**Kick-off: 1:10 desk replica of a six-axis industrial robot arm**

Our customer sells and services large handling robots. Its sales offices and training centres want a hand-posed replica for desks and exhibition stands, to show reach and joint motion without power. Its staff will keep the replicas in order themselves. We plan 3,000 a year.

The full-size machine fixes the proportions. Axis 2 lies 320 mm ahead of axis 1 and 780 mm above the base's underside. Axis 3 is 1,135 mm further up the lower arm. Axis 4 runs 200 mm above axis 3, and the wrist centre is 1,180 mm ahead of it. Reach to the wrist centre is 2.65 m. The replica must show the motors, the moving counterbalance cylinder and the hose package.

What we need:

- Travel of at least ±150° on axis 1, −65° to +85° on axis 2, −160° to +65° on axis 3 and ±105° on axis 5. Axis 4 and the tool flange turn all round.
- It keeps any pose it is put in, including the arm stretched out level. No payload.
- If the shoulder or elbow starts to sag, the owner can reset it with a hand key, without taking the arm apart.
- It stands unaided in every pose, also on a surface sloping 15°.
- Footprint within 180 × 130 mm, mass no more than 2 kg.
- People will push past the end of travel. With the other hand on the plinth, it must take 50 N at the tool flange against any end stop, and a 0.4 N m twist on the hose outlet at the wrist.
- The hoses follow all motion without kinking.
- Dry indoor use, handled daily.

We have casting, moulding, machining, sheet-metal, printing and finishing capacity in house or nearby, and regular suppliers of forgings, springs, rubber, wire, fasteners, timber and packaging.

The designer's answer:

**What the stretched arm asks**

The scale settles the skeleton: axis 2 at 32 mm forward and 78 mm up, then 113.5, 20 and 118 mm. Stretched level, the wrist centre lies 32 + 113.5 + √(118² + 20²) = 265 mm from axis 1.

The hard requirement is holding that pose. I estimate the lower arm at 0.11 kg, the elbow at 0.09 kg and the forearm with wrist at 0.10 kg. About axis 2 that gives 9.81 × (0.11 × 0.057 + 0.09 × 0.115 + 0.10 × 0.20) = 0.36 N m. I design for 0.37 there and 0.09 N m at axis 3.

Detents would hold well, but only in steps, and the brief wants any pose. A spring in the counterbalance cylinder is tempting. With the arm level, its rod pulls about 19 mm from axis 2, so 19 N would carry the load. But the load changes as the elbow folds, and friction would still have to take the difference. So every joint holds by friction, and the cylinder's rod only slides.

Weight far out is what friction pays for. The lower arm, elbow, forearm and tilt body are therefore aluminium A380. Zinc is about 2.4 times as dense and would push the 0.37 N m toward 0.9. The base, turntable, shoulder and cradle sit low and near axis 1, where weight helps, so they are zinc.

**Joints that grip without metal rubbing under the preload**

Each main pivot is a spigot with an acetal washer on each side of the bearing. A keyed steel washer and a spring squeeze the stack. The key matters: without it, the turning joint would work its screw loose.

At axis 2 the friction washer is 29.6 mm across and works at a mean radius of 13.2 mm. At 250 N and a friction of 0.2 it holds 0.2 × 250 × 0.0132 = 0.66 N m by itself, with no lash. The thrust washer brings the joint to about 1.04 N m. Axis 3 has a 20 mm washer and 120 N, and slips at about 0.37 N m.

A coil spring is the simple choice, but on axis 1 it takes 7.7 mm of length to give 90 N. Three disc springs give 250 N in 2.6 mm. They go on axes 2 and 3, under an M5 screw that does not seat. Two thirds of a turn past first touch moves it 0.53 mm, which is the springs' squeeze. A 3 mm hex key resets the grip, behind the push-fit recess cap at the shoulder and behind the pull-out dummy motor at the elbow. On axes 1, 4 and 6 the screw seats a cap on the spigot's end, so the spring's fitted height sets the torque and nothing needs adjusting.

Axes 2 and 3 run in bought dry bushes, 12 × 14 × 10 mm. Grease would reach the friction washers, so they get none.

**Standing up with the arm out sideways**

My mass tally puts the centre of mass 29 mm off the middle and 38 mm up, with the arm stretched to the side. The pads stand 51 mm out, which leaves 22 mm. The ballast plate makes this possible: 150.6 × 110.6 × 6 mm of steel is 0.78 kg. Without it, the centre of mass of the remaining 0.95 kg or so would lie about 53 mm out, beyond the pads. Two more millimetres of plate would add 0.26 kg and use up the mass limit. The ABS plinth over it measures 158 × 118 mm.

**Stops for a 50 N hand**

The long arm multiplies a push. On axis 1, 50 N at 299 mm is 15 N m, or about 870 N on a lug at 17 mm radius. On axis 2 it is 13.4 N m, or about 580 N at 23 mm. So the stops are cast into the metal: a lug in an arc groove on axes 1 and 3, and on axis 2 two blocks on the arm's damper against two lugs on the shoulder. Lug and groove share the same draft, so their flanks meet flat.

The wrist has no room for such a groove in its thin cheeks. A 3 mm dowel, 9.5 mm behind axis 5, stops the tilt body there and takes 50 × 34.4 / 9.5 = 181 N.

Axis 4 needs no stop, because no hose crosses it: one hose ends at the elbow and another starts in the forearm. At the tool, a separate hose collar turns ±110° and then stops, while the flange slips on. The 0.4 N m twist puts 68 N on the collar's lug, about 21 MPa in ABS.

**Making the pieces**

At 3,000 a year, dies and moulds suit the shaped pieces. Machining each hollow casting from solid would mean thousands of long milling jobs, and printed joints would still need finishing. Castings have walls of mostly 2 to 2.5 mm and drafted hollows. The fits and threads are then milled, reamed or tapped, and are masked from the grey paint. Dummy motors, covers and clamps are moulded ABS. The lower arm is split lengthwise, so that it can be hollow and the wires can be laid in its open outer half. The acetal and keyed washers, ballast, nameplate and the balancer bracket are laser-cut. The forearm shaft and the hinge pins are turned steel.

**Hoses and wires that carry nothing**

The hoses are 7 mm sponge rubber: a tube with a 3 mm bore along the lower arm, and a solid cord at the wrist. Sponge stays round in a bend and hardly loads the joints. Clamp bores are 7.4 mm, so the hose threads through without drag. The wrist arch is 72 mm long. Sixteen thin wires in four bundles are glued into sockets.

**Putting it together, and getting back in**

The wrist is built first and slid into the fork, then pinned. The forearm joins the elbow, with its preload set from behind before the rear cover closes it. The frame goes on the base, then the lower arm, the balancer and the upper arm. The motor wires are laid in the lower arm before its halves are joined. The plinth closes the bottom, and the remaining clamps, hoses and wires come last. An 8 mm hole through plinth and ballast still lets a driver reach the screw of axis 1.

The balancer's side pins need care. Each takes about 1 kN to press, and I estimate that the yoke yields at 0.18 kN. The barrel therefore stays open at the rear until an anvil has backed each ear; only then is its cap glued on.

**Check against the brief**

- Proportions and reach: met, 265 mm. Shown too are dummy motors, a cylinder that swings and strokes with the arm, and the hose package.
- Travel: met at ±170°, −76° to +96°, −180° to +74° and ±121.5°, with axis 4 and the flange all round. At the ends of axis 2 the elbow must first be raised, to about −66°, so that the upper arm clears table and balancer. Nothing enforces this, so it stays open: what a push does to the upper arm, table and balancer there must be worked out before release.
- Holding a pose: met by calculation. The level arm would start to sink only below a friction of about 0.07. Long-term hold and wear are to be tested.
- Resetting shoulder and elbow: met. One more turn adds over half to the grip at axis 2, so the setting is sensitive, and the first article must prove it.
- Upkeep by the owner's staff: met only in part. The screws of axes 1, 2 and 3 can be reached, but the spring and washers of axis 4 lie behind the glued rear cover, the pin of axis 5 between two glued wrist covers, and the screw of axis 6 behind a glued dummy motor. All four pieces must become push fits, like the recess cap, so that worn washers can be renewed.
- Standing: met by calculation, with atan(22/38) = 30° for the level arm, and about 27° with it raised somewhat, against 15°. Moving axis 2 takes about 9 N at the elbow, though, and the replica tips at some 4 N there when the arm is turned sideways, so posing needs a hand on the plinth. Someone will use only one hand and pull it over, so two bought screw clamps with 50 mm of reach are to go into each box; they aren't in the model yet. They hold the plinth to the edge of the desk or stand, fixed jaw on top, one on each side of the nameplate and about 30 mm in from the front, where a rib passes the load to the ballast. The hand's pull at the elbow, 204 mm above the desk, tips with 9.2 × 0.204 = 1.9 N m. The front pads lie 24 mm from the jaws, so 100 N in each clamp resists with 2 × 100 × 0.024 = 4.8 N m about them, and with more about the other edges. With the clamps left off, or on a stand without a free edge, the other hand must stay on the plinth, as it must for a hard push against the stops.
- Footprint: met, 158 × 118 mm without the clamps.
- Mass: my first estimate is 1.5 kg, and my link-by-link tally is nearer 1.7 kg. Both are under 2 kg, without the clamps; to be weighed.
- 50 N at the stops: to be tested. The inner arm half, pushed sideways, comes to an estimated 144 MPa against a yield of 160. The wrist pin bends with about 340 MPa, against some 400 for drawn bar. Both margins are thin; if either part stays bent, the arm's 2 mm wall or the 3 mm pin must grow.
- 0.4 N m on the hose outlet: met by calculation, with 21 MPa on the lug against the 40 or so at which ABS yields.
- Hoses: to be tested. With wrist and collar both on their stops, the cord may bend too sharply at the outlet. If it kinks, the length of the arch or the place of the outlet has to change.
- Dry indoor use, handled daily: paint, plating and blackening suit dry rooms. The wear test needs a number of moves a day, which is to be asked of the customer.

design.py (build123d, millimetres) builds the pieces and their assembly, and ends with product, the parts list, where each made piece names the folder of its shop programs. Its other words: bodies: what moves as one, the first standing still; joins: how the copies of a body hold; joints: a tree, each at 0 in the pose drawn; after: joints that move first; stops: copies that meet at the end of a range; loops: pins that close a linkage; order: each copy with the way it comes from, and how far; show: about six seconds of the product at work; yearly: how many are made in a year; spec: the ratings, loads, sizes and flows of such a product; drives: what moves each axis; tools: tool points with their payload; harnesses: wires and cables with their ends, holds and runs, cut to length. Part 1 of 3:

FILE: design.py
"""Each link's pieces are drawn about that link's axis: X forward, Y to the robot's left, Z up.
An outline is a list of corners (u, v) or (u, v, radius), seen along an axis: along X (y, z), along Y (x, z), along Z (x, y).
A panel is (u0, u1, v0, v1, corner radius). With cast=True a function gives the piece as it leaves the die."""

import math
from collections import namedtuple

from build123d import *


# ---- Axes
POSE = (-4.8, -15.2, 23.7, 186, 24, 50)  # axes 1 to 6, from the upright arm with a level forearm
RANGES = ((-170, 170), (-76, 96), (-180, 74), None, (-121.5, 121.5), None)
SWIVEL = (-110, 110)  # the flange takes the hose collar along by friction as far as its stops, then slips on alone
BASE_LEVEL = 13
SHOULDER_X, SHOULDER_Z = 32, 78
ARM_LENGTH, ELBOW_OFFSET, FOREARM_LENGTH = 113.5, 20, 118
AXIS_2, AXIS_3, AXIS_4, AXIS_5 = (SHOULDER_X, SHOULDER_Z), (0, ARM_LENGTH), (0, ELBOW_OFFSET), (FOREARM_LENGTH, 0)

# ---- General
DRAFT, CORE_DRAFT, CORNER = 1.2, 3, 0.4  # degrees, and degrees inside an aluminium casting; the least inside radius of a moulding
WELL_DRAFT = 3.3  # of the wells round the pivots, about 9 deep
CAST_WALL, ARM_WALL, ABS_WALL = 2.5, 2, 1.6
STOCK, LEAD_IN = 0.3, 0.3  # left for the cutter; chamfer of spigots and bores
RUNNING_PLAY, GLUE_PLAY = 0.06, 0.15
PEG_D, PEG_LENGTH = 2.4, 2.2
PEG_HOLE = PEG_D + 0.2
PITCH = {2: 0.4, 3: 0.5, 5: 0.8, 14: 1}
M3, M3_CLEAR, M3_WELL, M3_CORE, CASE_SCREW = 3, 3.4, 6.4, 2, 8
FINGER_T, FINGER_ANGLE, CRUSH_RIB, CRUSH = 1.2, 42, 0.7, 0.15  # of a push-fit cap; its ribs stand CRUSH proud of the well
CRUSH_RAMP, WELL_LEAD = 0.4, 0.4  # the tapered share of a rib's length, and the well's chamfer
PIP_D, PIP_H = 1.3, 0.6  # imitation screw heads

# ---- Friction pivots: spigot, friction washer, bore, thrust washer, keyed washer, spring, screw
# The acetal washers run dry on bare faces. At a friction taken as 0.2, axes 1 to 6 slip at 0.38, 1.04, 0.37, 0.06, 0.04 and 0.04 N m.
# The stretched arm loads axis 2 with 0.37 and axis 3 with 0.09, and tilts axis 1 with 0.5, whose face stays shut up to 1.3.
# Axes 2 and 3 turn in dry bushes and take no grease. Their friction washers alone, which have no lash, hold 0.66 and 0.2 N m.
# Their screws bear on disc springs and do not seat: each is set two thirds of a turn past first touch, and one more turn adds over half at axis 2.
# On axes 1, 4 and 6 the screw seats a cap on the spigot's end, over a coil spring that is squeezed by 3 or more, and nothing has to be set.
Pivot = namedtuple("Pivot", "d length friction_d friction_bore key_d flats keyed_d thread screw spring cap_d cap_t root_r", defaults=(0, 0, 0))
Coil = namedtuple("Coil", "wire outer coils free fitted")
Disc = namedtuple("Disc", "outer bore strip free fitted newtons")
PIVOT_SPRING = Coil(1.4, 10.4, 2, 11.1, 7.7)  # axis 1: 90 N
FOREARM_SPRING = Coil(1, 9.6, 2, 9.1, 5.7)  # 27 N
WRIST_SPRING = Coil(0.8, 5, 2, 5.8, 4.7)  # 31 N
FLANGE_SPRING = Coil(0.7, 6.8, 2, 7.3, 4.2)  # 17 N
SHOULDER_DISC, ELBOW_DISC, DISCS = Disc(15, 5.2, 0.6, 1.05, 0.87, 250), Disc(15, 5.2, 0.4, 0.95, 0.77, 120), 3  # DIN 2093, in series
FRICTION_T, KEYED_T, JOURNAL_SHORT, KEY_PLAY = 0.5, 1.5, 0.3, 0.2
BUSH_D, BUSH_BORE, BUSH_LENGTH, BUSH_PRESS = 14, 12, 10, 0.03  # ISO 3547; 50 N sideways at full reach presses its edge with 67 MPa of the 250 that it bears
BUSH_SEAT, ROOT_R = BUSH_LENGTH + 0.8, 1  # the bush begins where the fillet at the spigot's root ends
PIVOT_1 = Pivot(16, 10, 27, 16.2, 7, 6, 21, 3, 6, PIVOT_SPRING, 12, 1)
PIVOT_2 = Pivot(BUSH_BORE, BUSH_SEAT, 29.6, 22.4, BUSH_BORE, 9, 18, 5, 12, SHOULDER_DISC, root_r=ROOT_R)
PIVOT_3 = Pivot(BUSH_BORE, BUSH_SEAT, 20, 14.2, BUSH_BORE, 9, 16, 5, 12, ELBOW_DISC, root_r=ROOT_R)
PIVOT_4 = Pivot(7, 22, 18, 7.2, 7, 6, 12, 3, 6, FOREARM_SPRING, 12, 1)
PIVOT_6 = Pivot(5, 6.6, 9, 5.2, 5, 4.2, 9, 2, 6, FLANGE_SPRING, 8, 0.8)
PAN_HEADS = {2: (4, 1.6), 3: (5.6, 2.4)}  # ISO 7045
BUTTON_HEAD, BUTTON_SOCKET = [(4.75, 0), (4.75, 0.8, 1), (3.4, 2, 5), (1.9, 2.75), (0, 2.75)], (3, 1.6)  # ISO 7380 M5

# ---- Plinth
PLINTH = (-74, 84, -59, 59, 3)
PLINTH_TOP, PLINTH_BOTTOM, PLINTH_SLOPE, PLINTH_EDGE, PLINTH_WALL = -1, -12.5, 7, 1.2, 2.2
PLINTH_RIB, PLINTH_RIBS_X, PLINTH_RIBS_Y = 1.3, (-48, -18, 18, 52), (-18, 18)
BALLAST, BALLAST_TOP, BALLAST_T = (-70.3, 80.3, -55.3, 55.3, 3), -4, 6  # with the arm stretched sideways, the centre of mass stays 22 inside the pads
BASE_SCREWS, BALLAST_HOLE = [(x, y) for x in (-18, 18) for y in (-18, 18)], 4.3
BASE_SCREW, BASE_THREAD, BASE_BOSS, SCREW_BOSS, DRIVER_HOLE = 16, 8, 7.8, 6.4, 8  # drawn to 0.25 N m, they press the plinth with 13 MPa
FOOT_PAD, FOOT_PADS = (8, 3), [(x, y) for x in (-66.2, 76.2) for y in (-51.2, 51.2)]
NAMEPLATE, NAMEPLATE_T = (60, 78, -26, 26, 0.6), 0.5

# ---- Base
BASE_TOP, BASE_DECK = 24, 20
BASE_SKIN = [(0, 0), (34.6, 0), (34.1, 11.5, 0.8), (31, 12, 1), (25, 17.1), (22.2, 17.8, 1.2), (21.9, BASE_TOP, 0.4), (0, BASE_TOP)]
BASE_ROOM = [(0, 0), (32.1, 0), (31.7, 9.2, 1), (29.4, 9.6), (19.7, 16.6, 1), (19.5, BASE_DECK, 1), (10.9, BASE_DECK, 1),
             (10.6, BASE_TOP - PIVOT_1.length), (0, BASE_TOP - PIVOT_1.length)]
BASE_RIBS, BASE_RIB, BASE_RIB_Z, RIB_DIMPLE = 24, (21.5, 29.8, -2.1, 2.1, 0), (11.5, 17.9), (25, 1, 0.6)
FOOT = [(12, 27.5), (20.2, 35.5, 1), (34.6, 35.5, 1.5), (36.5, 33.6, 1.5), (36.5, 20.8, 1), (27.5, 12)]
FOOT_T, FOOT_BACK, FOOT_POCKET, GUSSET_TOP = 4.6, 33, 8.6, 11.4
GUSSET_SLOPE = [(FOOT_BACK, GUSSET_TOP + 0.5), (41, FOOT_T), (55, FOOT_T), (55, GUSSET_TOP + 0.5)]
FOOT_BOLTS, FOOT_BOLT, FOOT_HOLES = [(24, 31), (31.3, 23.3)], (3.4, 1), [(34, 32.3), (29.8, 32.3)]
SOLE, SOLE_D = (25, 30.5), 7
BASE_NECK, NECK_TOP = (-36.8, -26, -19.5, 19.5, 1), 17.4
NECK_ROOMS = [(-33.4, -27.8, -17.4, 17.4, 1.5), (-31, -20, -5, 5, 1.5)]
STOP_BLOCK, STOP_BLOCK_TOP = (-31, -24.4, -3.6, 3.6, 1), 26
PIN_SEAT, PIN_SEAT_TOP, STOP_PIN = (-36.6, -30, -3.3, 3.3, 0), 19.4, (-34.1, 0)
GROOVE_1, GROOVE_DEPTH, LUG_1, STOP_DRAFT_1 = (14.2, 20), 2, 12, 4.5  # radii and depth of the arc groove, degrees of the lug, draft of both

# ---- Connector box
BOX_REAR, BOX_FRONT, BOX_TOP, BOX_HALF = -57.5, -36.8, 18, 27
BOX = [(BOX_REAR, -BOX_HALF, 0.8), (-43.7, -BOX_HALF, 1), (BOX_FRONT, -19.5, 1), (BOX_FRONT, 19.5, 1), (-43.7, BOX_HALF, 1), (BOX_REAR, BOX_HALF, 0.8)]
BOX_PEGS = [(-12, 14), (12, 14)]
BOX_PLATES = [((6.6, 24, 2, 17, 0.3), 0.3), ((-23.5, 6, 2, 17, 0.3), 0.3), ((12.4, 17.6, 4.6, 14.4, 0.8), 1.4), ((-18.6, -12.8, 5, 14.6, 2), 1.2),
              ((-17.6, -13.8, 6.4, 13.2, 0.5), 2.8), ((-19, -12.4, 12, 13.4, 0.3), 2), ((-19, -12.4, 6.8, 8.2, 0.3), 2), ((-16.7, -14.9, 14, 16.6, 0.3), 0.9)]
BOX_WINDOWS = [(20, 23, 12, 15, 0.2), (20, 23, 5, 8.2, 0.2)]
BOX_BUTTONS = [(y, 5.2) for y in (9.2, 3.8, -0.4, -4.6, -8.8)] + [(9.2, 8.6)]
BOX_GLAND, BOX_SOCKET = (-2.4, 11.8), (-21, 7)
BOX_SCREWS = [(y, z) for y in (-25, 25) for z in (4, 15)] + [(y, z) for y in (11.8, 18.4) for z in (6.2, 12)] + [(9.2, 12), (9.2, 15)]
PLATE_SCREWS = [(y, 2.8) for y in (23.2, 7.4, 5.2, -10.8)] + [(21.5, z) for z in (4, 9.2, 11, 16)]
LID = [(-62, -25, 1), (-59, -27.6, 1), (-43.5, -27.6, 1), (-37.4, -20.5, 1), (-37.4, 20.5, 1), (-43.5, 27.6, 1), (-59, 27.6, 1), (-62, 25, 1)]
LID_CROWN = [(-28, BOX_TOP), (-28, 19), (-17, 20.6, 30), (17, 20.6, 30), (28, 19), (28, BOX_TOP)]
LID_SIDE = [(-63, BOX_TOP), (-63, 18.8), (-53, 21), (-35, 21), (-35, BOX_TOP)]
LID_SCREWS, LID_SCREW_FLOOR = [(x, y) for x in (-57.6, -44.4) for y in (-25.6, 25.6)], 18.9

# ---- Turntable and cradle
TABLE_FACE, TABLE_PARTING, TABLE_FLOOR, DECK = BASE_TOP + FRICTION_T, 28.5, 27.5, 37.5
TABLE_SKIN = [(0, TABLE_FACE), (22.3, TABLE_FACE, 0.4), (22.4, 26.2), (23.6, 26.6, 0.4), (23.7, TABLE_PARTING), (23.6, 31, 0.6), (22.5, 32.4, 1), (22.3, DECK), (0, DECK)]
TABLE_WELL, TABLE_STEP, TABLE_BORE_FLOOR = 39.4, 33, 17
SHOULDER_SCREWS, TOWER_D, TOWER_WEB = [(15.5, -6.5), (14.5, 9.5)], 10, 2
SHOULDER_PEGS, SHOULDER_FOOT, DOWEL_PLAY = [(12.6, 16.2), (11.9, -8.6)], 7.4, 0.1  # one peg in a hole and one in a slot set axis 2 parallel to the trunnions
GATE_RELIEF = (8, 24, -13, -10)  # under the stub of the shoulder's gate
WIRE_SOCKETS, SOCKET_TOP, SOCKET_DEPTH = [(3.4, 13), (3, -12.6)], 34.5, 6
BALANCER_Y, TRUNNION = -18, (-35, 63)
# The cradle is drawn about the trunnions, and leans back. Rows, from an ear to the middle: y and z outside, y and z inside, rear x, front x, radius of the outer edges
CRADLE_HALF, CRADLE_LEAN, CRADLE_DRAFT, CRADLE_EDGE = 26, 15, 1.5, 1
CRADLE_ROWS = [(25.8, 0, 20.4, 0, -6.2, 6.2, 1.8), (25.8, -2, 20.4, -1.9, -6.2, 6.4, 1.9), (25.75, -5, 20.4, -4.6, -6.4, 7.1, 2.1), (25.5, -9, 20.2, -7.9, -6.8, 8.3, 2.4),
               (24.5, -13.6, 19.1, -11.3, -7.2, 9.3, 2.6), (21.8, -17.7, 16.6, -14.3, -7.2, 9.2, 2.5), (16.8, -20.3, 13.1, -16.8, -6.8, 8, 2), (11.2, -21.8, 9, -18.4, -6.2, 6.6, 1.6),
               (5.6, -22.5, 4.6, -19.2, -5.8, 5.8, 1.4), (0, -22.6, 0, -19.3, -5.7, 5.6, 1.4)]
CRADLE_FLOOR, CRADLE_SOLE, CRADLE_FOOT = CRADLE_ROWS[-1][3], -23, (3.8, 6.8)  # the foot's half length and half width
CRADLE_SCREW, CRADLE_PEG, CRADLE_PEG_DEPTH, CRADLE_THREAD = (0, -3), (0, 4.5), 2.6, 8
SUNK_HEAD, SUNK_SOCKET, SUNK_BELOW = 6.72, (2, 1.1), 0.15  # ISO 10642 M3
BRACKET_PAD = 4.4  # a flat for the bracket's screws on the right ear
TAIL_PLAN = [(-18, 8), (-36, -11, 16), (-36, -26.4, 8), (-23, -26.4, 8), (-11, -16)]
TAIL_SIDE = [(21, TABLE_PARTING), (23.2, TABLE_PARTING), (48, 42), (48, 46), (31, 46), (22.8, DECK - 0.6), (21, DECK - 0.6)]
TAIL_TOP = [(-30, TABLE_FACE), (10, TABLE_FACE), (10, DECK - 0.3), (-5, DECK - 0.3, 9), (-14, 43, 5), (-30, 43)]
TAIL_CORE = [(-23, -1.6, 0.8), (-30, -9.2, 0.8), (-24.2, -11, 1), (-23.6, -22.4, 1), (-16.2, -16.6, 1), (-21.2, -9.6, 6)]
TABLE_PLUG, TABLE_PLUG_Y = (2.5, TABLE_PARTING), 24.6
PLUG_D, PLUG_HOLE = 3, 1.3
MOTOR_1_AT, MOTOR_1_TURN = (-11.3, 9.8), 49

# ---- Shoulder. Rows: z, outer y, rear x at the inner face, rear x behind the fin, the fin's edge, front x outside, front x at the inner face
SHOULDER_FACE, RECESS_FLOOR = -11.5, 2.8
SHOULDER_ROWS = [(DECK, 22, 9, 8, -8.6, 19, 23), (45, 22, 9, 8.4, -3.6, 27, 30), (53, 20.8, 9, 9, 1.8, 33.4, 39.4), (61, 16.2, 9.2, 10.6, 7, 40.6, 47),
                 (70, 11, 9.6, 13.2, 11, 47.6, 51), (79, 7, 10.2, 15.8, 14.2, 49.8, 52), (86, 5, 12.4, 18, 16.6, 47.4, 50)]
SHOULDER_HEAD = [(0, SHOULDER_FACE), (21.4, SHOULDER_FACE), (21.1, -2.5, 12), (17.6, 5, 1.5), (0, 5)]
SHOULDER_HEAD_ROOM = [(0, SHOULDER_FACE), (18.9, SHOULDER_FACE), (18.6, -3, 8), (17.2, RECESS_FLOOR - CAST_WALL), (0, RECESS_FLOOR - CAST_WALL)]
RECESS = [(15.6, 65.5, 2), (42, 65.5, 1.5), (47.6, 73, 8), (47.4, 93.4, 15), (16.8, 93.4, 15)]
RECESS_PLUGS = [(32, 90), (41.8, 88.2)]
FRONT_POCKET, FRONT_POCKET_FLOOR = [(34, 55.8, 1), (41, 63.6, 1), (34, 63.6, 1)], 11
BOARD_BOX, BOARD_BOX_Y = [(10, 38, 2), (19, 38, 3), (32.4, 42.5, 3), (32.4, 63.6, 2.5), (10, 63.6, 2.5)], 23.6
BOARD_BOX_PADS = [((13.4, 15.2, 41, 54, 0.8), 1.4), ((12.2, 16.4, 52.6, 54.8, 0.9), 0.9), ((23.5, 28.5, 46, 50.5, 0.6), 0.9)]
BOARD_BOX_SCREWS = [(14, 60.5), (12, 48), (12, 43), (16.6, 48), (16.6, 43), (29.6, 48), (22.4, 48), (29.6, 44.6), (29.6, 61)]
FIN_PLUGS, FIN_PLUG_Y = [(5.4, 52.6), (5.4, 41.3), (-2.4, 41.2)], (20, 23)
TOP_LUG = (23.6, -2, 22, -4)  # outer radius, angles, y to which it reaches
LUG_2, LUG_2_R, LUG_2_TIPS = 12, (20.8, 25.2), (-13.3, -15.4)  # the stops of axis 2: degrees, radii, y of the rear and the front one; the balancer's ears pass over the rear one
STOP_PLANE_2, STOP_DRAFT_2 = -12.6, 3
REAR_RIB, RIB_Y, FRONT_RIB_SWEEP = [(12.6, 84), (6.4, 84, 0.6), (6.4, 72, 2), (10.5, 66), (12.6, 72)], -7.5, 38  # the ribs that carry those stops
REAR_WEB, REAR_WEB_Y = [(9.3, 59), (14, 59), (15.5, 89), (9.3, 86.5, 0.8)], -2
COLUMN_BEAD, COLUMN_BEAD_X = (SHOULDER_FACE, 13, 58.4, 59.2), 8.8
GEARBOX_SCREWS, GEARBOX_THREAD = [(SHOULDER_X + s * 3, SHOULDER_Z + s * 3) for s in (-1, 1)], 5
HUB_WELL_D, HUB_WELL_FLOOR, HUB_BACK = 23.2, -6.7, -2.7  # the lower arm's boss reaches into the hub, to give its bush its length
GEARBOX = [(0, SHOULDER_FACE), (15.3, SHOULDER_FACE), (15.4, -12.6), (18.1, -12.6, 0.3), (18.2, -9), (16.8, -9), (16.6, RECESS_FLOOR - CAST_WALL),
           (14.4, RECESS_FLOOR - CAST_WALL), (14.2, HUB_BACK, 1), (0, HUB_BACK)]
HUB_KEY, HUB_KEY_H = (13, 17.6, 4), 2.4  # radii and width of the two keys that take the torque of axis 2
GEARBOX_BOLTS = (16.7, 32)

# ---- Dummy motors: width, length, corner, flange width, flange height
Motor = namedtuple("Motor", "width length corner flange flange_h")
MAIN_MOTOR, ELBOW_MOTOR, ROLL_MOTOR = Motor(17, 31.5, 2.8, 18.6, 3), Motor(17, 22, 2.8, 18, 3), Motor(13, 25, 2.2, 14.2, 3)
WRIST_MOTOR = Motor(13, 8, 2, 13.6, 1.5)
MOTOR_3_SEAT, MOTOR_4_AT, MOTOR_KEY, MOTOR_LIP = -3, (25.5, 15.9), 2.5, (12.2, 1.1)  # motor 3 draws out under motor 4
MOTOR_ROOM_R = 1.4  # the corners inside the case
MOTOR_FLUTE, MOTOR_SCREW = 0.7, (1.8, 1)  # depth of the hollow along each corner, and the screw head at its foot

# ---- Balancer, along its own X from the trunnions. Its rod only slides: there is no spring in it
CRANK = (-19.2, -5.4)
BARREL_REAR, BARREL_NOSE, BARREL_EAR = -14.5, 36.5, 19.9
BARREL_SKIN = [(0, BARREL_REAR), (16.7, BARREL_REAR), (16.1, 30, 2), (13.4, 30.6), (13, 33.1, 1), (9.4, 33.6), (8.6, BARREL_NOSE - 0.3, 1.2), (2.9, BARREL_NOSE), (0, BARREL_NOSE)]
BARREL_ROOM = [(0, BARREL_REAR), (14.9, BARREL_REAR), (14, 28.2, 1), (11.4, 28.6), (11, 31.2), (7, 31.6), (6.6, 33.5), (4.4, 33.5), (4.2, 26), (0, 26)]
CAP_T, CAP_R = 3, 17.6
CAP_DOME = [(0, 0), (9.4, 0), (9.2, -0.9, 0.3), (5.6, -1), (4.6, -2.4, 1.5), (0, -2.8)]
CAP_SCREWS = [(s * y, t * z) for s in (-1, 1) for t in (-1, 1) for y, z in ((18.3, 4.8), (4.6, 15.6), (10.4, 13))] + [(-18.5, 0), (18.5, 0)]
LIFTING_EYE = [(1, 15.2), (4, 19, 1.5), (8, 19, 1.5), (11, 15.2)]
BARREL_PAD, BARREL_PLUG = [(-9, 15.2), (-8.6, 17.6), (-2.4, 17.6), (-2, 15.2)], ((1, 7), 18.6)
ROD_D, ROD_LENGTH, ROD_EYE_D, ROD_EYE_T = 4.4, 52, 7, 4.2
PIN_D, PIN_LENGTH, PIN_HEAD_D, PIN_HEAD_T = 3, 11, 7, 1
PIN_SEAT_L, PIN_PRESS, PIN_EASE, PIN_BEVEL = 3.4, 0.024, 0.04, 0.4

# ---- Balancer bracket
BRACKET_T, BRACKET_SEAT = 1.5, BALANCER_Y - CRADLE_HALF
BRACKET_KNEE, BRACKET_SKEW = (-45, 70.6), 10  # the bend lines slope, so that the top lies under the folded lower arm
BRACKET_BEND, BRACKET_LEGS = 6, [(60, 26.3), (17, 12)]  # inside radius; from the knee on, each bend's degrees and the leg that follows it
BRACKET_STRIP = [(-2.8, 10), (-4.6, 7), (-11.3, -3.3), (-12, -4), (-12.8, -4.8)]  # its rear and front edge where the bends begin and end, and at its tip
BRACKET_PLATE = [(-47, 61.5, 12), (-44, 55, 3), (-35.5, 45, 2), (-24, 45, 2), (-14, 54.5, 4), (-4, 59, 2), (-4, 71.5, 2), (-12, 71.5, 2), (-12, 61.5, 2), (-22, 58.8, 4), (-33, 61, 4)]
BRACKET_SCREWS, FRAME_CLAMP, FRAME_CLAMP_DIP = [(-35, 53.5), (-30, 53.5)], (-8, 64), 8
BRACKET_SCREW_HOLE = 2.2  # ISO 273 fine for M2: the two screws also set how the bracket lies
BRACKET_TIE = (-50.5, -14.5, 90)
CLAMP_BLOCK, CLAMP_BLOCK_T = (8, 13, 2), 2  # width, height and corner of the block behind the bracket
BRACKET_HOLES, BRACKET_HOLE = [(-40.4, 57.2), (-25.4, 52.6), (-30, 47.6), (-25.4, 47.6)], 1.5

# ---- Lower arm. Rows: z, half width, y of the inner face, y of the outer face
ARM_SEAM, HUB_2_FACE, HUB_3_FACE = -27.5, SHOULDER_FACE - FRICTION_T, -23
ARM_HUB_R, ARM_FRONT, ARM_REAR, ARM_TOP_R = 16, 14.2, -11.6, 15.4
ARM_OUTLINE = [(-ARM_HUB_R, -ARM_HUB_R, 15.9), (ARM_HUB_R, -ARM_HUB_R, 15.9), (ARM_HUB_R, 12, 60), (ARM_FRONT, 38, 90), (ARM_FRONT, 90, 90),
               (ARM_TOP_R, 109, 60), (ARM_TOP_R, ARM_LENGTH + ARM_TOP_R, 15.3), (-ARM_TOP_R, ARM_LENGTH + ARM_TOP_R, 15.3), (-ARM_TOP_R, 109, 45),
               (ARM_REAR, 88, 70), (ARM_REAR, 30, 40), (-ARM_HUB_R, 10, 40)]
ARM_ROWS = [(-18, 22, -18, -33), (0, 20, -17, -34.8), (18, 17.2, -16.4, -36.2), (36, 14.2, -17.1, -37.3), (54, 13.6, -19, -38.5), (72, 13.6, -21.2, -39.9), (87, 14.2, -22.8, -40.8),
            (101, 17, -23.7, -40), (115, 20, -24, -37.4), (131, 22, -24, -34)]
ARM_CHAMFERS = ((3.6, 3.4, 2), (5, 3.4, 0))  # across, deep, and x of the face's middle, on the inner and the outer face
ARM_RELIEF, RELIEF_LEAN = [(-22, 16), (ARM_REAR - 0.3, 34, 10), (ARM_REAR - 0.3, 58, 60), (-16, 92), (-22, 92)], 21  # the rear wall leans, to fold down beside the balancer
HUB_2_D, RECESS_2_D, RECESS_3_D, RECESS_FLOOR_Y, CAP_SEAT = 30, 28.4, 26.8, -26.7, -25.7
BUSH_BOSS_D = PIVOT_2.friction_bore - 0.4  # it also centres the friction washer
RECESS_CAP_D, RECESS_CAP_T, RECESS_BOLT_R = RECESS_2_D - 0.4, 1.2, (12, 11.4)
CAP_WELL, CAP_FINGERS, CAP_NOTCH = 12.8, 6, (-4.4, 4.4, 9.5, 16, 1)  # the notch passes the wires, and lets a hook or blade under the cap beside them
CAP_FLAT = 13.5  # keeps the vestige of the gate off the recess
EARS, EAR_D = ((-13.6, -15.4), (-20.6, -24.6)), 8.6
ARM_SCREWS, ARM_SCREW_SEAT = [(0, 48.8), (0, 72.4)], -25.5
OVAL, OVAL_T = (6.4, 9.2), 1.8
ARM_PEGS = [(5.6, 37), (7, 92.4)]
ARM_CLAMPS = [((1.5, 43.4), -38.4), ((1.5, 72.2), -40.5)]
ARM_STUDS = [(-6.5, 41.5), (7, 41.5), (-6.5, 56), (7, 56), (-8.2, 20.6)]
ARM_MARK, ARM_BOSS, ARM_BOSS_D = (1.4, 5, 35.4, 39.6, 1.2), (-8.2, 94.6), 5.6
SIDE_SLOT, SIDE_SLOT_X = (98.5, 103.5, 2.6), (-12.9, 14.2)  # open to the seam
ARM_SLOTS, ARM_PLUG, ARM_DIMPLE = [(-4.6, 24), (4.6, 24), (0, 90)], (4.6, 62), (0, 17.4)
# The damper is a post under a sloping roof, with a block at each side. Its outlines are halves, about a line that leans forward from axis 2.
DAMPER_LEAN, DAMPER_Y, DAMPER_ROOT = 11, -11.8, -16.1
DAMPER_SEAT = [(8.2, 17.7), (10.2, 23), (9.3, 28.8), (6.1, 32.1)]
DAMPER_POST, DAMPER_CORE = [(3.1, 19.8, 0.6), (4.3, 27.2, 0.6)], [(1.7, 21.8, 0.8), (3, 27.4, 0.8)]
DAMPER_ROOF = [[(8.5, 24.9, 0.5), (8.9, 28.4, 1), (5.7, 31.6, 2)], [(8.2, 25.2, 0.4), (8.5, 27, 0.6), (5.2, 28.6, 2)]]  # at the root and at the face
DAMPER_R, DAMPER_BLOCK, DAMPER_BLOCK_Y, DAMPER_NECK_Y = (20, 24.8), (11.5, 22), -12, -13.2  # radii and angles of the blocks
DAMPER_ANGLES = (DAMPER_LEAN - DAMPER_BLOCK[1], DAMPER_LEAN + DAMPER_BLOCK[1])
ARM_BUFFER, BUFFER_SEAT, CABLE_NOTCH = (-26.2, 69), 0.2, (6, 4.5)
BUFFER = (-3, 3, -3.2, 3.2, 1)
BUFFER_NOTCH = (3, 1.2, 1)  # the blind notch for the buffer's peg: its length, and the radii of its end and its floor
ARM_RIBS, ARM_RIB, CABLE_GRIP = (16.6, 86), 1.4, (2.5, 2.3)  # the wires are laid in the open outer half
ARM_ROOM = [(-17, 13), (-6, 17.6), (6, 17.6), (17, 13), (17, 102), (6, 97.8), (-6, 97.8), (-17, 102)]
INNER_ROOM = ARM_ROOM[:4] + [(12.2, 65, 4), (-9.6, 65, 4)]  # the inner half carries the elbow: it is solid round the buffer's notch and the upper screw, and above them
SPINE = (-2.5, 2.5)  # between the inner half's screws
GROOVE_3, GROOVE_3_FLOOR, LUG_3, LUG_3_REACH, STOP_DRAFT_3 = (10.3, 13.6), -13, 30, 2.6, 3.3

# ---- Elbow housing
ELBOW_FACE, GEARBOX_3_D, NOSE_X = HUB_3_FACE + FRICTION_T, 31.6, 27
CASE_REAR, CASE_FRONT, MOTOR_4_SEAT = -23, -15, -11.5
ELBOW_TUBE = [(0, -18), (15.3, -18), (13, -11.8, 5), (12.6, 21.5, 1), (11, 22.5), (10.6, NOSE_X, 0.6), (0, NOSE_X)]
ELBOW_ROOM = [(0, CASE_REAR), (12.4, CASE_REAR), (12.2, -16, 2), (10.1, -11, 2), (9.2, 21, 2.3), (5.7, 21, 1), (5.2, NOSE_X - PIVOT_4.length), (0, NOSE_X - PIVOT_4.length)]
ELBOW_FLOOR = [(-17, 6), (-11.5, 11.4), (22, 12.4), (22, 6)]  # the wall over the pocket of motor 3
ELBOW_WELL, ELBOW_FINGERS = 9, 4.4
GEAR_CASE = [(-16.2, 3.4, 15.7), (35, 4.4, 4), (35, 25.5, 4), (-16.2, 41.6, 15.7)]
TOP_PAD, TOP_PAD_Z, TOP_PAD_SCREWS = (-15, 13, -9.2, 9.2, 1), 34, [(x, y) for x in (-9.5, 9.5) for y in (-7.6, 7.6)]
SIDE_PAD, SIDE_PAD_Y = (11, 21.5, 15.5, 27, 1), 13.4
ELBOW_LUGS = [(20, 8, 30), (21.5, 84, 102)]  # radius and angles of the two imitation stop lugs
COVER_PEGS = [(17, 27), (17, 8)]
COVER_FACE, COVER_END = -29, -38.6
COVER_HOLE, COVER_SOCKET = 5.8, (COVER_END + 4, COVER_END + 8)  # the socket behind the hole takes the wires or, without them, a driver to the screw of axis 4
COVER_BOSS = [(0, COVER_FACE + 1), (11.6, COVER_FACE + 1), (10.2, COVER_END, 2.4), (5.8, COVER_END, 0.6), (3.6, COVER_END + 2), (0, COVER_END + 2)]
COVER_BOSS_ROOM = [(0, CASE_REAR), (10.4, CASE_REAR), (8.6, COVER_END + 1.8, 0.8), (6.6, COVER_END + 1.8), (4.6, COVER_END + 3.8), (4.3, COVER_END + 5.2),
                   (3, COVER_END + 5.4), (2.9, COVER_SOCKET[1]), (0, COVER_SOCKET[1])]
BOSS_NOTCH, BOSS_NOTCH_D, BOSS_NOTCH_L = (10.7, -55), 1.8, 4.4  # its radius and angle about axis 4
COVER_SPOUT, COVER_CLIP = (-3, 8.4, 5.4, 15, 1.5), (29.5, 1.8)
COVER_NOTCHES = [(35, 10.8), (35, 20.6), (25, 28.7), (15.5, 31.7), (6, 34.6), (-5, 35.2), (-12.8, 30), (-16.2, 21), (-13, 9.8), (-5, 4.4)]
RING_AT, RING_D, RING_T, RING_TAB_T, RING_PEGS = (27, 33), 16.5, 3.8, 2.9, [(14.5, 23.5), (18.5, 19.5)]
RING_TAB = [(11.5, 16.5, 1), (21.5, 16.5, 1), (23, 28), (21, 39, 1), (13, 39, 2.4), (13, 33, 2), (16.4, 31, 1), (16.4, 28.6, 1), (11.5, 26.5, 1)]
RING_EYE = (16, 36)
ELBOW_BRACKET = [(10, -9.4), (10, -26.5), (-3, -26.5), (-9, -27.5, 6), (-17, -23, 4), (-17, -19.6), (-30, -19.6, 0.5), (-30, -13.6, 0.5), (-17, -13.6), (-15, -11.5, 1), (-9, -9.4)]
ELBOW_BRACKET_PEGS = [(-4.5, -11.8), (4.5, -11.8)]
ELBOW_BRACKET_PARTS = [((8.4, 10, -26.5, -10.4, 0.3), 13), ((-4.5, 9, -22.6, -10.4, 1), 12), ((-27, -20, -19.6, -17.2, 0.3), 14), ((-26, -15, -19.2, -17.4, 0.3), 6.4)]
WIRE_BOSS, WIRE_BOSS_D, WIRE_BOSS_Y = (-9.6, -19), 13, 7
BUNDLE_HOLE, FRONT_ENTRY, REAR_ENTRY, SPOUT_ENTRY = 3, (7.5, -17.4), (8.7, -15.6), (-33, 9)  # where the wires are glued in

# ---- Forearm and wrist
FOREARM_FACE, FORK_HALF, FORK_GAP, THROAT, THROAT_R = NOSE_X + FRICTION_T, 15.5, 10.5, 98.4, 5.5
THROAT_FLAT, THROAT_FLAT_X = (-9.4, 9.4, 11, 18), (105, 86.6)  # above and below the throat: room for the collar and its hose with the wrist folded
FORK_MOUTH, FORK_FLARE = 127, 8  # the cheeks' lead-in: where it begins, and its degrees
SHAFT_FLANGE, SHAFT_HEAD_D, SHAFT_HEAD_L = (18.5, 1.5), 14, 6  # M14 x 1, drawn against the flange with 6 N m
SHAFT_RELIEF, SHAFT_CHAMFER, SHAFT_THREAD = (12.6, 1.5), 0.7, 7.5
FOREARM_ROOT = FOREARM_FACE + SHAFT_FLANGE[1]
FOREARM_TUBE = [(0, FOREARM_ROOT), (9.6, FOREARM_ROOT, 0.4), (9.2, 47, 20), (8.3, 54, 10), (8.3, 61, 1), (10.6, 61.6, 0.6), (10.9, 69), (11.4, 69.3), (11.8, 80), (11, 90), (0, 90)]
FOREARM_ROOM = [(0, FOREARM_ROOT), (6.3, FOREARM_ROOT), (5.3, 71, 2), (0, 71)]
PLAIN_CHEEK = [(71.3, -8.4, 7.4), (106, -11.6, 50), (129.4, -11.6, 11.2), (129.4, 11.6, 11.2), (106, 11.6, 50), (71.3, 8.4, 7.4)]
GEAR_CHEEK = [(71.3, -8.4, 7.4), (109, -14.6, 50), (132.5, -14.6, 14.2), (132.5, 14.6, 14.2), (109, 14.6, 50), (71.3, 8.4, 7.4)]
CHEEK_PEGS = [(100.4, 0), (125.6, 0)]
HATCH, HATCH_Y, SMALL_HATCH, HOSE_PORT = (30, 49, -5, 5, 4.4), 9.9, (51.5, 58.5, -2.2, 2.2, 2), (36, 48, -3.6, 3.6, 3)
PORT_SCREWS, OIL_PLUG, OIL_PLUG_FLOOR = [(x, z) for x in (34.6, 44.4) for z in (-4.1, 4.1)], (83, 0), 11
WRIST_FLUTES, FLUTE_R, FLUTE_W, FLUTE_X = (-140, -120, -100, -80, -60, -40, 40, 140), 9.5, 1.6, (60.6, 64.2)  # open along the die's pull
TUBE_CLAMP, TUBE_CLAMP_TURN, TUBE_CLAMP_PAD, COVER_CLAMP = (59.2, 10.8), 25, (56, 63.2, -5.8, 5.8, 1), (105, 0)
COVER_CLAMP_TURN = 14
CLAMP_PLATE, CLAMP_PLATE_Y, CLAMP_PLATE_SCREWS = (101, 109, -6.6, 6.6, 0.8), 20, [(COVER_CLAMP[0] + x, z) for x in (-2.8, 2.8) for z in (-5.2, 5.2)]
GEAR_COVER_Y, PLAIN_COVER_Y = -20.5, 19
GEAR_COVER_TOP = [(75.5, -5.6, 4.4), (111, -5.9, 6), (126.2, -9.2, 7), (126.2, 9.2, 7), (111, 5.9, 6), (75.5, 5.6, 4.4)]
GEAR_COVER_DISHES = [(FOREARM_LENGTH, 13.4, 0.6), (102, 8.4, 0.3), (89.6, 5.6, 0.4)]
GEAR_COVER_STEP = (77.2, 81, -4, 4, 1)
GEAR_COVER_SCREWS = [(73.3, 0), (130.5, 0)] + [(x, s * z) for s in (-1, 1) for x, z in (
    (73.7, 3.6), (76.2, 6.6), (82.4, 8.2), (88.6, 9.3), (95, 10.3), (105, 11.9), (110.4, 12.5), (115.6, 12.6), (121, 12.3), (123.4, 11.4), (126, 9.8), (129.4, 5.3))]
PLAIN_COVER_SCREWS = [(x, s * z) for s in (-1, 1) for x, z in ((75.4, 5.8), (90, 8.1), (108, 9.6), (124, 7.6))]
WRIST_PIN_D, WRIST_PIN_L, WRIST_PIN_HEAD, WRIST_PIN_SEAT = 3, 30.5, (7, 1), (5.5, 2.8)  # the pin goes in last, with the spring on it
SHIM, SHIM_RECESS, SHIM_PLAY = (13, 7, 1), 0.6, 0.3  # the shims lie in the tilt body's hubs, which enter the fork unloaded
SHIM_SEATS = (SHIM[2] - FORK_GAP, FORK_GAP - SHIM[2] - SHIM_PLAY)
TILT_HUB_D, TILT_REAR, TILT_NOSE = 17, -9.5, 17
TILT_SKIN = [(0, TILT_REAR), (8.8, TILT_REAR, 0.6), (9.2, 8), (9.8, 12), (9.8, 14.4, 0.3), (8.2, 14.6), (8.1, TILT_NOSE, 0.3), (0, TILT_NOSE)]
TILT_CORE_D, TILT_SPRING_SEAT = 12.6, FORK_HALF - WRIST_PIN_SEAT[1] - WRIST_SPRING.fitted - FRICTION_T
WRIST_STOP_D, WRIST_STOP_L, WRIST_STOP_R, WRIST_STOP_TIP = 3, 6, 9.5, 8.3  # a dowel in the plain cheek, behind the axis, ends the travel of axis 5
WRIST_STOP = (FOREARM_LENGTH - WRIST_STOP_R, 0)
WRIST_STOP_HOLE = WRIST_STOP_D - 0.02  # reamed under size, for a press fit on the ISO 2338 m6 dowel
GROOVE_5, GROOVE_5_FLOOR, LUG_5 = (7.6, 11.6), WRIST_STOP_TIP - 0.3, (7, 11.9)  # radii of the dowel's way round the tilt body's hub, and of the lug that shuts it from wall to wall
GROOVE_6, GROOVE_6_DEPTH, LUG_6, STOP_DRAFT_6 = (4.8, 7), 2.5, 80, 6.5  # the collar's stop
COLLAR_FACE, COLLAR_END, OUTLET_X, OUTLET_D, OUTLET_TOP = TILT_NOSE + FRICTION_T, 31.2, 26, 10.2, 10.8
OUTLET_FLOOR = 7.9  # the hose is pushed down to it and glued
COLLAR = [(0, COLLAR_FACE), (9.2, COLLAR_FACE, 0.5), (9.2, 18.6), (10.2, 18.8, 0.4), (10.2, 21.6, 0.4), (9.6, 21.8), (9.6, COLLAR_END), (0, COLLAR_END)]
COLLAR_RIB, COLLAR_RIB_PITCH = [(9.4, -0.65), (10.1, -0.5, 0.3), (10.1, 0.5, 0.3), (9.4, 0.65)], 2
FLANGE_BACK, FLANGE_FACE, FLANGE_FLOOR = COLLAR_END + FRICTION_T, 34.4, COLLAR_FACE + PIVOT_6.length + FRICTION_T
COLLAR_BORE, COLLAR_FLOOR, FLANGE_FOOT, FLANGE_RING = 13.8, 21.4, 22, (18.6, 13.4)
FLANGE = [(0, FLANGE_FOOT), (6.3, FLANGE_FOOT, 0.6), (6.55, FLANGE_BACK), (10.6, FLANGE_BACK), (10.5, FLANGE_FACE, 0.5), (5.1, FLANGE_FACE, 0.4), (4.85, FLANGE_FLOOR, 0.3), (0, FLANGE_FLOOR)]
FLANGE_BOLTS = (8, 12)  # one tenth of the bolt circle of ISO 9409-1-160

# ---- Hose and clamps
HOSE_D, CLAMP_D, CLAMP_T, CLAMP_RISE, CLAMP_FOOT = 7, 14.5, 3.6, 7.6, 9.2
HOSE_BORE, CLAMP_BORE = 3, HOSE_D + 0.4  # the hose is threaded through the clamps without drag
TENON_T, TENON_W, TENON_L, TENON_R, TENON_DRAFT = 3.4, 8, 3.2, 1.3, 5.5  # a clamp's foot runs on into its host; 10 N on the ring's top bends it with 11 MPa
MORTISE_PLAY, MORTISE_DEPTH = 0.08, TENON_L + 0.2
CLAMP_GROOVES, CLAMP_GROOVE = ((-6, -4.8), (-4, 2.7)), (1.6, 0.5)  # where they begin and end across the clamp; width and depth


# ---- Sketches and features that the pieces share

AXES = {"x": Axis.X, "y": Axis.Y, "z": Axis.Z}
CUT, KEEP = Mode.SUBTRACT, Mode.INTERSECT


def across(axis, at):
    """The sketch plane square to an axis."""
    return {"x": Plane.YZ.offset(at), "y": Plane.XZ.offset(-at), "z": Plane.XY.offset(at)}[axis]


def outline(corners):
    area = sum(a[0] * b[1] - b[0] * a[1] for a, b in zip(corners, corners[1:] + corners[:1]))
    with BuildSketch() as sketch:
        Polygon(*[c[:2] for c in (corners if area > 0 else corners[::-1])], align=None)
        for u, v, radius in (c for c in corners if len(c) > 2 and c[2] > 0):
            fillet(sketch.vertices().sort_by_distance((u, v, 0))[0], radius)
    return sketch.sketch


def inset(corners, by):
    """The corners of an outline that lies so much further in."""
    hand = math.copysign(1, sum(a[0] * b[1] - b[0] * a[1] for a, b in zip(corners, corners[1:] + corners[:1])))
    moved = []
    for before, corner, after in zip(corners[-1:] + corners[:-1], corners, corners[1:] + corners[:1]):
        here = Vector(corner[:2])
        a, b = (here - Vector(before[:2])).normalized(), (Vector(after[:2]) - here).normalized()
        spot = here + Vector(-a.Y - b.Y, a.X + b.X) * (hand * by / (1 + a.dot(b)))
        radius = max(corner[2] - by * hand * math.copysign(1, a.cross(b).Z), 0.6) if len(corner) > 2 else 0
        moved.append((spot.X, spot.Y, radius))
    return moved


def panel(u0, u1, v0, v1, radius=0):
    return outline([(u0, v0, radius), (u1, v0, radius), (u1, v1, radius), (u0, v1, radius)])


def symmetric(half):
    return outline(half + [(-u, *rest) for u, *rest in half[::-1]])


def discs(d, *spots):
    with BuildSketch() as sketch:
        with Locations(*(spots or [(0, 0)])):
            Circle(d / 2)
    return sketch.sketch


def ovals(width, height, *spots):
    with BuildSketch() as sketch:
        with Locations(*(spots or [(0, 0)])):
            SlotOverall(height, width, rotation=90)
    return sketch.sketch


def octagon(width, corner, at=(0, 0), turn=0):
    with BuildSketch() as sketch:
        with Locations(at):
            Rectangle(width, width, rotation=turn)
        chamfer(sketch.vertices(), corner)
    return sketch.sketch


def polar(radius, angle, centre=(0, 0)):
    """Angles count from the sketch's upward direction toward its right."""
    return centre[0] + radius * math.sin(math.radians(angle)), centre[1] + radius * math.cos(math.radians(angle))


def circle_of(radius, count, centre=(0, 0), start=0):
    return [polar(radius, start + 360 * k / count, centre) for k in range(count)]


def sector(inner, outer, start, end, centre=(0, 0)):
    with BuildSketch() as sketch:
        with BuildLine():
            for here, there, first, last in ((outer, inner, end, start), (inner, outer, start, end)):
                ThreePointArc(*[polar(here, a, centre) for a in (first, (first + last) / 2, last)])
                Line(polar(here, last, centre), polar(there, last, centre))
        make_face()
    return sketch.sketch


def prism(axis, start, end, sketch, taper=DRAFT, edge=0, neutral=0):
    """A sketch extruded along an axis. It narrows toward its end by the taper, and has the sketch's size at neutral from its start; edge rounds the end."""
    way = AXES[axis].direction * math.copysign(1, end - start)
    with BuildPart() as feature:
        extrude((across(axis, start) * sketch).faces(), abs(end - start), dir=way)
        if taper:
            sides = feature.faces().filter_by(lambda face: abs(face.normal_at().dot(way)) < 0.5)
            draft(sides, Plane(AXES[axis].direction * start + way * neutral, z_dir=way), taper)
        if edge:
            fillet(feature.edges().group_by(AXES[axis])[-1 if end > start else 0], edge)
    return feature.part


def pad(axis, start, end, sketch, taper=DRAFT, edge=0, mode=Mode.ADD):
    add([prism(axis, start, end, face, taper, edge) for face in sketch.faces()], mode=mode)


def pocket(axis, start, end, sketch, taper=DRAFT, edge=0):
    pad(axis, start, end, sketch, taper, edge, CUT)


def holes(axis, start, end, d, *spots):
    pocket(axis, start, end, discs(d, *spots), 0)


def pips(axis, face, way, spots, d=PIP_D, height=PIP_H):
    """Imitation screw heads on a face."""
    pad(axis, face - way * 0.3, face + way * height, discs(d, *spots), 6)


def stop_lug(axis, root, mouth, reach, sketch, taper):
    """A lug that reaches past the mouth of an arc groove. It has the sketch's size there, and the groove's draft, so that their flanks meet flat."""
    add(prism(axis, root, mouth + math.copysign(reach, mouth - root), sketch, taper, neutral=abs(mouth - root)))


def push_fit(axis, seat, way, well, length, start=0):
    """Four fingers with two ramped crush ribs each, which hold a cap in a well of that radius. The ribs follow the well's draft."""
    back, grip = well - 2 * GLUE_PLAY, length * (1 - CRUSH_RAMP)
    rib = [(0, 0), (CRUSH_RIB, 0), (CRUSH_RIB - grip * math.tan(math.radians(WELL_DRAFT)), grip), (0.05, length - 0.2), (0, length - 0.2)]
    for angle in range(start, 360, 90):
        pad(axis, seat, seat + way * length, sector(back - FINGER_T, back, angle - FINGER_ANGLE / 2, angle + FINGER_ANGLE / 2), 1.5)
        for side in (-1, 1):
            turned(axis, [(r, seat + way * h) for r, h in rib], polar(well + CRUSH - CRUSH_RIB, angle + side * FINGER_ANGLE / 3))


def tenon_section(more=0, centre=(0, 0), turn=0):
    """The root of a hose clamp's tenon, so much larger all round. Unturned, the hose runs along the sketch's first axis."""
    with BuildSketch() as sketch:
        with Locations(centre):
            RectangleRounded(TENON_T + 2 * more, TENON_W + 2 * more, TENON_R + more, rotation=turn)
    return sketch.sketch

def mortise(axis, seat, way, centre=(0, 0), turn=0, edge=0):
    return prism(axis, seat, seat + way * MORTISE_DEPTH, tenon_section(MORTISE_PLAY, centre, turn), TENON_DRAFT, edge)


def well_lead(axis, mouth, way, well):
    turned(axis, [(0, mouth), (well + WELL_LEAD, mouth), (well - WELL_LEAD, mouth + way * 3 * WELL_LEAD), (0, mouth + way * 3 * WELL_LEAD)], mode=CUT)


def revolved(axis, profile, centre=(0, 0)):
    """A profile of (radius, place along the axis) turned about that axis."""
    plane = across(axis, 0)
    origin, way = plane.from_local_coords(centre), AXES[axis].direction
    out = -plane.y_dir if axis != "z" else -plane.x_dir
    with BuildPart() as feature:
        revolve((Plane(origin, x_dir=out, z_dir=out.cross(way)) * outline(profile)).faces(), Axis(origin, way))
    return feature.part


def turned(axis, profile, centre=(0, 0), mode=Mode.ADD):
    add(revolved(axis, profile, centre), mode=mode)


def tapped(axis, mouth, way, thread, depth, *spots):
    """Blind tapped holes, with the tap drill's run-on and point."""
    pitch = PITCH[thread]
    core, floor = (thread - pitch) / 2, depth + 2 * pitch
    profile = [(0, 0), (thread / 2, 0), (thread / 2, depth), (core, depth), (core, floor), (0, floor + 0.6 * core)]
    for spot in spots:
        turned(axis, [(r, mouth + way * h) for r, h in profile], spot, CUT)


def bearing_bore(axis, mouth, end, d, cast, taper=2):
    """A reamed bore with its lead-in; cored smaller, from the far end."""
    way = math.copysign(1, end - mouth)
    if cast:
        pocket(axis, end, mouth, discs(d - 2 * STOCK), taper)
    else:
        turned(axis, [(0, mouth), (d / 2 + LEAD_IN, mouth), (d / 2, mouth + way * LEAD_IN), (d / 2, end), (0, end)], mode=CUT)


def journal_end(pivot):
    return FRICTION_T + pivot.length - JOURNAL_SHORT


def keyed_end(pivot):
    return 2 * FRICTION_T + pivot.length + KEYED_T


def spigot_end(pivot):
    """A spigot runs on through a coil spring to its cap. Under disc springs it ends inside the keyed washer."""
    return keyed_end(pivot) + (pivot.spring.fitted if pivot.cap_d else -JOURNAL_SHORT)


def spigot(pivot, cast=False):
    """A pivot's journal and its end with two flats, along Z from its root."""
    r, key, step, end = (pivot.d - RUNNING_PLAY) / 2, (pivot.key_d - RUNNING_PLAY) / 2, journal_end(pivot), spigot_end(pivot)
    foot = r + 2 * STOCK if cast else r
    root = [(0, -STOCK), (foot + 2 * pivot.root_r, 0), (foot, 0, pivot.root_r)] if pivot.root_r else [(0, 0), (foot, 0)]
    with BuildPart() as feature:
        if cast:
            neck = [(r + STOCK, step + STOCK), (key + 1.9 * STOCK, step + STOCK)] if key < r else []
            turned("z", [*root, *neck, (key + STOCK, end + STOCK), (0, end + STOCK)])
        else:
            turned("z", [*root, *([(r, step), (key, step)] if key < r else []), (key, end - LEAD_IN), (key - LEAD_IN, end), (0, end)])
            for side in (-1, 1):
                pocket("z", end, step, panel(-r, r, side * pivot.flats / 2, side * r), 0)
    return feature.part


def spigot_thread(pivot):
    with BuildPart() as feature:
        pad("z", -6, spigot_end(pivot), discs(pivot.thread + 1), 0)
        blank = feature.part
        tapped("z", spigot_end(pivot), -1, pivot.thread, pivot.screw, (0, 0))
    return blank - feature.part


def spigot_core(pivot):
    """The cored lead for the tap drill."""
    return prism("z", spigot_end(pivot) + STOCK, spigot_end(pivot) - pivot.screw, discs(pivot.thread - PITCH[pivot.thread] - 0.2), CORE_DRAFT)


def ring(outer, bore, thickness):
    with BuildPart() as part:
        pad("z", 0, thickness, discs(outer), 0)
        holes("z", 0, thickness, bore)
    return part.part


# Where the root of each pivot's spigot lies in the link that carries it; Z runs along the spigot.
SEAT_1 = Pos(0, 0, TABLE_FACE) * Rot(180, 0, 0)
SEAT_2 = Pos(SHOULDER_X, HUB_WELL_FLOOR, SHOULDER_Z) * Rot(90, 0, 0)
SEAT_3 = Pos(0, HUB_3_FACE, ARM_LENGTH) * Rot(-90, 0, 0)
SEAT_4 = Pos(FOREARM_FACE, 0, 0) * Rot(0, -90, 0)
SEAT_6 = Pos(TILT_NOSE, 0, 0) * Rot(0, 90, 0)


# ---- Plinth and base

def make_plinth():
    x0, x1, y0, y1, radius = PLINTH
    ceiling = PLINTH_TOP - PLINTH_WALL
    with BuildPart() as room:
        pad("z", PLINTH_BOTTOM, ceiling, panel(x0 + PLINTH_WALL, x1 - PLINTH_WALL, y0 + PLINTH_WALL, y1 - PLINTH_WALL, radius - 0.6), PLINTH_SLOPE, 0.8)
        for x in PLINTH_RIBS_X:
            pocket("z", ceiling, BALLAST_TOP, panel(x - PLINTH_RIB / 2, x + PLINTH_RIB / 2, y0, y1))
        for y in PLINTH_RIBS_Y:
            pocket("z", ceiling, BALLAST_TOP, panel(x0, x1, y - PLINTH_RIB / 2, y + PLINTH_RIB / 2))
        pocket("z", ceiling, BALLAST_TOP, discs(BASE_BOSS, *BASE_SCREWS))
    with BuildPart() as part:
        pad("z", PLINTH_BOTTOM, PLINTH_TOP, panel(*PLINTH), PLINTH_SLOPE, PLINTH_EDGE)
        add(room.part, mode=CUT)
        pocket("z", BALLAST_TOP, PLINTH_TOP, discs(M3_CLEAR + 0.4, *BASE_SCREWS))
        pocket("z", ceiling, PLINTH_TOP, discs(DRIVER_HOLE))
    return part.part


def make_ballast_plate():
    with BuildPart() as part:
        pad("z", 0, BALLAST_T, panel(*BALLAST), 0)
        holes("z", 0, BALLAST_T, BALLAST_HOLE, *BASE_SCREWS)
        holes("z", 0, BALLAST_T, DRIVER_HOLE)
    return part.part


def make_nameplate():
    with BuildPart() as part:
        pad("z", 0, NAMEPLATE_T, panel(*NAMEPLATE), 0)
    return part.part


def make_base(cast=False):
    with BuildPart() as foot:
        pad("z", 0, GUSSET_TOP, outline(FOOT), 2)
        with Locations(Rot(0, 0, 45)):
            pocket("y", -20, 20, outline(GUSSET_SLOPE), 0)
            pocket("z", GUSSET_TOP, FOOT_T, panel(FOOT_BACK - 0.5, 60, -FOOT_POCKET - 0.5, FOOT_POCKET + 0.5, 2.5), 4)
        with BuildSketch(Plane.XY.offset(FOOT_T)):
            with Locations(*FOOT_BOLTS):
                RegularPolygon(FOOT_BOLT[0] / 2, 6)
        extrude(amount=FOOT_BOLT[1], taper=3)
        pocket("z", FOOT_T, FOOT_T - 1.5, discs(PLUG_HOLE, *FOOT_HOLES), 3)
        pad("z", 0, PLINTH_TOP, discs(SOLE_D, SOLE), 5)
        mirror(about=Plane.XZ)
        mirror(about=Plane.YZ)
    with BuildPart() as rib:
        pad("z", *BASE_RIB_Z, panel(*BASE_RIB), 5, 0.4)
        pocket("z", BASE_RIB_Z[1], BASE_RIB_Z[1] - RIB_DIMPLE[2], discs(RIB_DIMPLE[1], (RIB_DIMPLE[0], 0)), 8)
    with BuildPart() as room:
        turned("z", BASE_ROOM)
        for shape in NECK_ROOMS:
            pad("z", 0, NECK_TOP - CAST_WALL, panel(*shape), 1.5, 0.6)
        pocket("z", BASE_DECK, PLINTH_TOP, discs(BASE_BOSS + 0.5, *BASE_SCREWS))
    with BuildPart() as part:
        turned("z", BASE_SKIN)
        with PolarLocations(0, 4, 45):
            pocket("z", NECK_TOP, FOOT_T, panel(FOOT_BACK - 0.6, 60, -FOOT_POCKET, FOOT_POCKET), 0)
        add(foot.part)
        with PolarLocations(0, BASE_RIBS):
            add(rib.part)
        pad("z", 0, NECK_TOP, panel(BASE_NECK[0] - 1, *BASE_NECK[1:]), edge=0.5)
        pad("z", NECK_TOP - 4, STOP_BLOCK_TOP, panel(*STOP_BLOCK), 2, 0.5)
        pad("z", NECK_TOP - 1, PIN_SEAT_TOP, panel(*PIN_SEAT))
        pocket("x", BOX_FRONT, BOX_REAR, panel(-20, 20, 0, BASE_TOP), 0)
        add(room.part, mode=CUT)
        pad("z", 0, PLINTH_TOP, discs(BASE_BOSS - 0.4, *BASE_SCREWS), 3)
        pocket("z", PIN_SEAT_TOP, PIN_SEAT_TOP - PEG_LENGTH - 0.4, discs(PEG_HOLE + 0.05, STOP_PIN))
        pocket("x", BOX_FRONT, BOX_FRONT + PEG_LENGTH + 0.4, discs(PEG_HOLE + 0.05, *BOX_PEGS))
        low, high = RANGES[0]
        pocket("z", BASE_TOP, BASE_TOP - GROOVE_DEPTH, sector(*GROOVE_1, 270 + low - LUG_1 / 2, 270 + high + LUG_1 / 2), STOP_DRAFT_1, CORNER)
        bearing_bore("z", BASE_TOP, BASE_TOP - PIVOT_1.length, PIVOT_1.d, cast)
        if cast:
            pocket("z", PLINTH_TOP, 7, discs(M3_CORE + 0.2, *BASE_SCREWS))
        else:
            tapped("z", PLINTH_TOP, 1, M3, BASE_THREAD, *BASE_SCREWS)
    return part.part


def make_connector_box():
    with BuildPart() as part:
        pad("z", BOX_TOP, 0, outline([(x - 0.5 * (x == BOX_REAR) + 0.5 * (x == BOX_FRONT), y, r) for x, y, r in BOX]), 0.8)
        pad("x", BOX_REAR, BOX_FRONT, panel(-30, 30, 0, BOX_TOP), 0, mode=KEEP)
        pocket("z", BOX_TOP, ABS_WALL, outline([(x, y, 1) for x, y, _ in inset(BOX, ABS_WALL)]), 0.8, CORNER)
        for shape, height in BOX_PLATES:
            pad("x", BOX_REAR, BOX_REAR - height, panel(*shape))
        face = BOX_REAR - BOX_PLATES[0][1]
        for shape in BOX_WINDOWS:
            pocket("x", face, face + 0.6, panel(*shape))
        for y, z in BOX_BUTTONS:
            pad("x", face, face - 0.3, panel(y - 1.3, y + 1.3, z - 1.4, z + 1.4))
        pocket("x", face - 0.3, face + 0.2, discs(2, *BOX_BUTTONS))
        pad("x", face, face - 0.5, discs(9.4, BOX_GLAND), 10)
        pocket("x", face - 0.5, face + 0.5, discs(4.6, BOX_GLAND), 5)
        pad("x", face, face - 2.2, discs(3, BOX_SOCKET), 3, 0.4)
        pips("x", face + 0.1, -1, BOX_SCREWS)
        pips("x", face, -1, PLATE_SCREWS, 0.8, 0.3)
        pad("x", BOX_FRONT, BOX_FRONT + PEG_LENGTH, discs(PEG_D, *BOX_PEGS), edge=0.3)
    return part.part


def make_box_lid():
    with BuildPart() as part:
        pad("z", BOX_TOP, BOX_TOP + 3, outline(LID), 3)
        pad("x", -65, -35, outline(LID_CROWN), 0, mode=KEEP)
        pad("y", -30, 30, outline(LID_SIDE), 0, mode=KEEP)
        pocket("z", BOX_TOP + 3, LID_SCREW_FLOOR, discs(PLUG_HOLE, *LID_SCREWS), 3)
        pad("z", BOX_TOP, BOX_TOP - 1.5, outline([(x, y, 1) for x, y, _ in inset(BOX, ABS_WALL + GLUE_PLAY)]), 3)
        pocket("z", BOX_TOP - 1.5, BOX_TOP, outline([c[:2] for c in inset(BOX, ABS_WALL + 1.3)]), 3)
    return part.part


# ---- Frame

CRADLE_SEAT = Pos(TRUNNION[0], BALANCER_Y, TRUNNION[1]) * Rot(0, -CRADLE_LEAN, 0)


def motor_key(motor, at=(0, 0), turn=0, less=0):
    """The boss that a dummy motor's hollow sits on."""
    by = ABS_WALL + GLUE_PLAY + less
    return octagon(motor.width - 2 * by, max(motor.corner - 0.58 * by + 1.2 * MOTOR_FLUTE, 0.8), at, turn)


def cradle_section(y0, z0, y1, z1, rear, front, edge):
    """The yoke's section from its outer to its inner face; both fall away from the die's parting."""
    inward, slope = Vector(0, y1 - y0, z1 - z0), math.tan(math.radians(CRADLE_DRAFT))
    fore, aft = [[(x, abs(x) * slope, edge), (x, inward.length - abs(x) * slope, CRADLE_EDGE)] for x in (front, rear)]
    plane = Plane((0, y0, z0), x_dir=(1, 0, 0), z_dir=Vector(1, 0, 0).cross(inward))
    return (plane * outline([(0, 0), *fore, (0, inward.length), *aft[::-1]])).face()


def cradle_sole(half, top):
    """The foot of the cradle and its seat on the turntable, seen along Y."""
    edge = CRADLE_SOLE + half * math.tan(math.radians(CRADLE_DRAFT))
    return outline([(0, CRADLE_SOLE), (half, edge), (half, top), (-half, top), (-half, edge)])
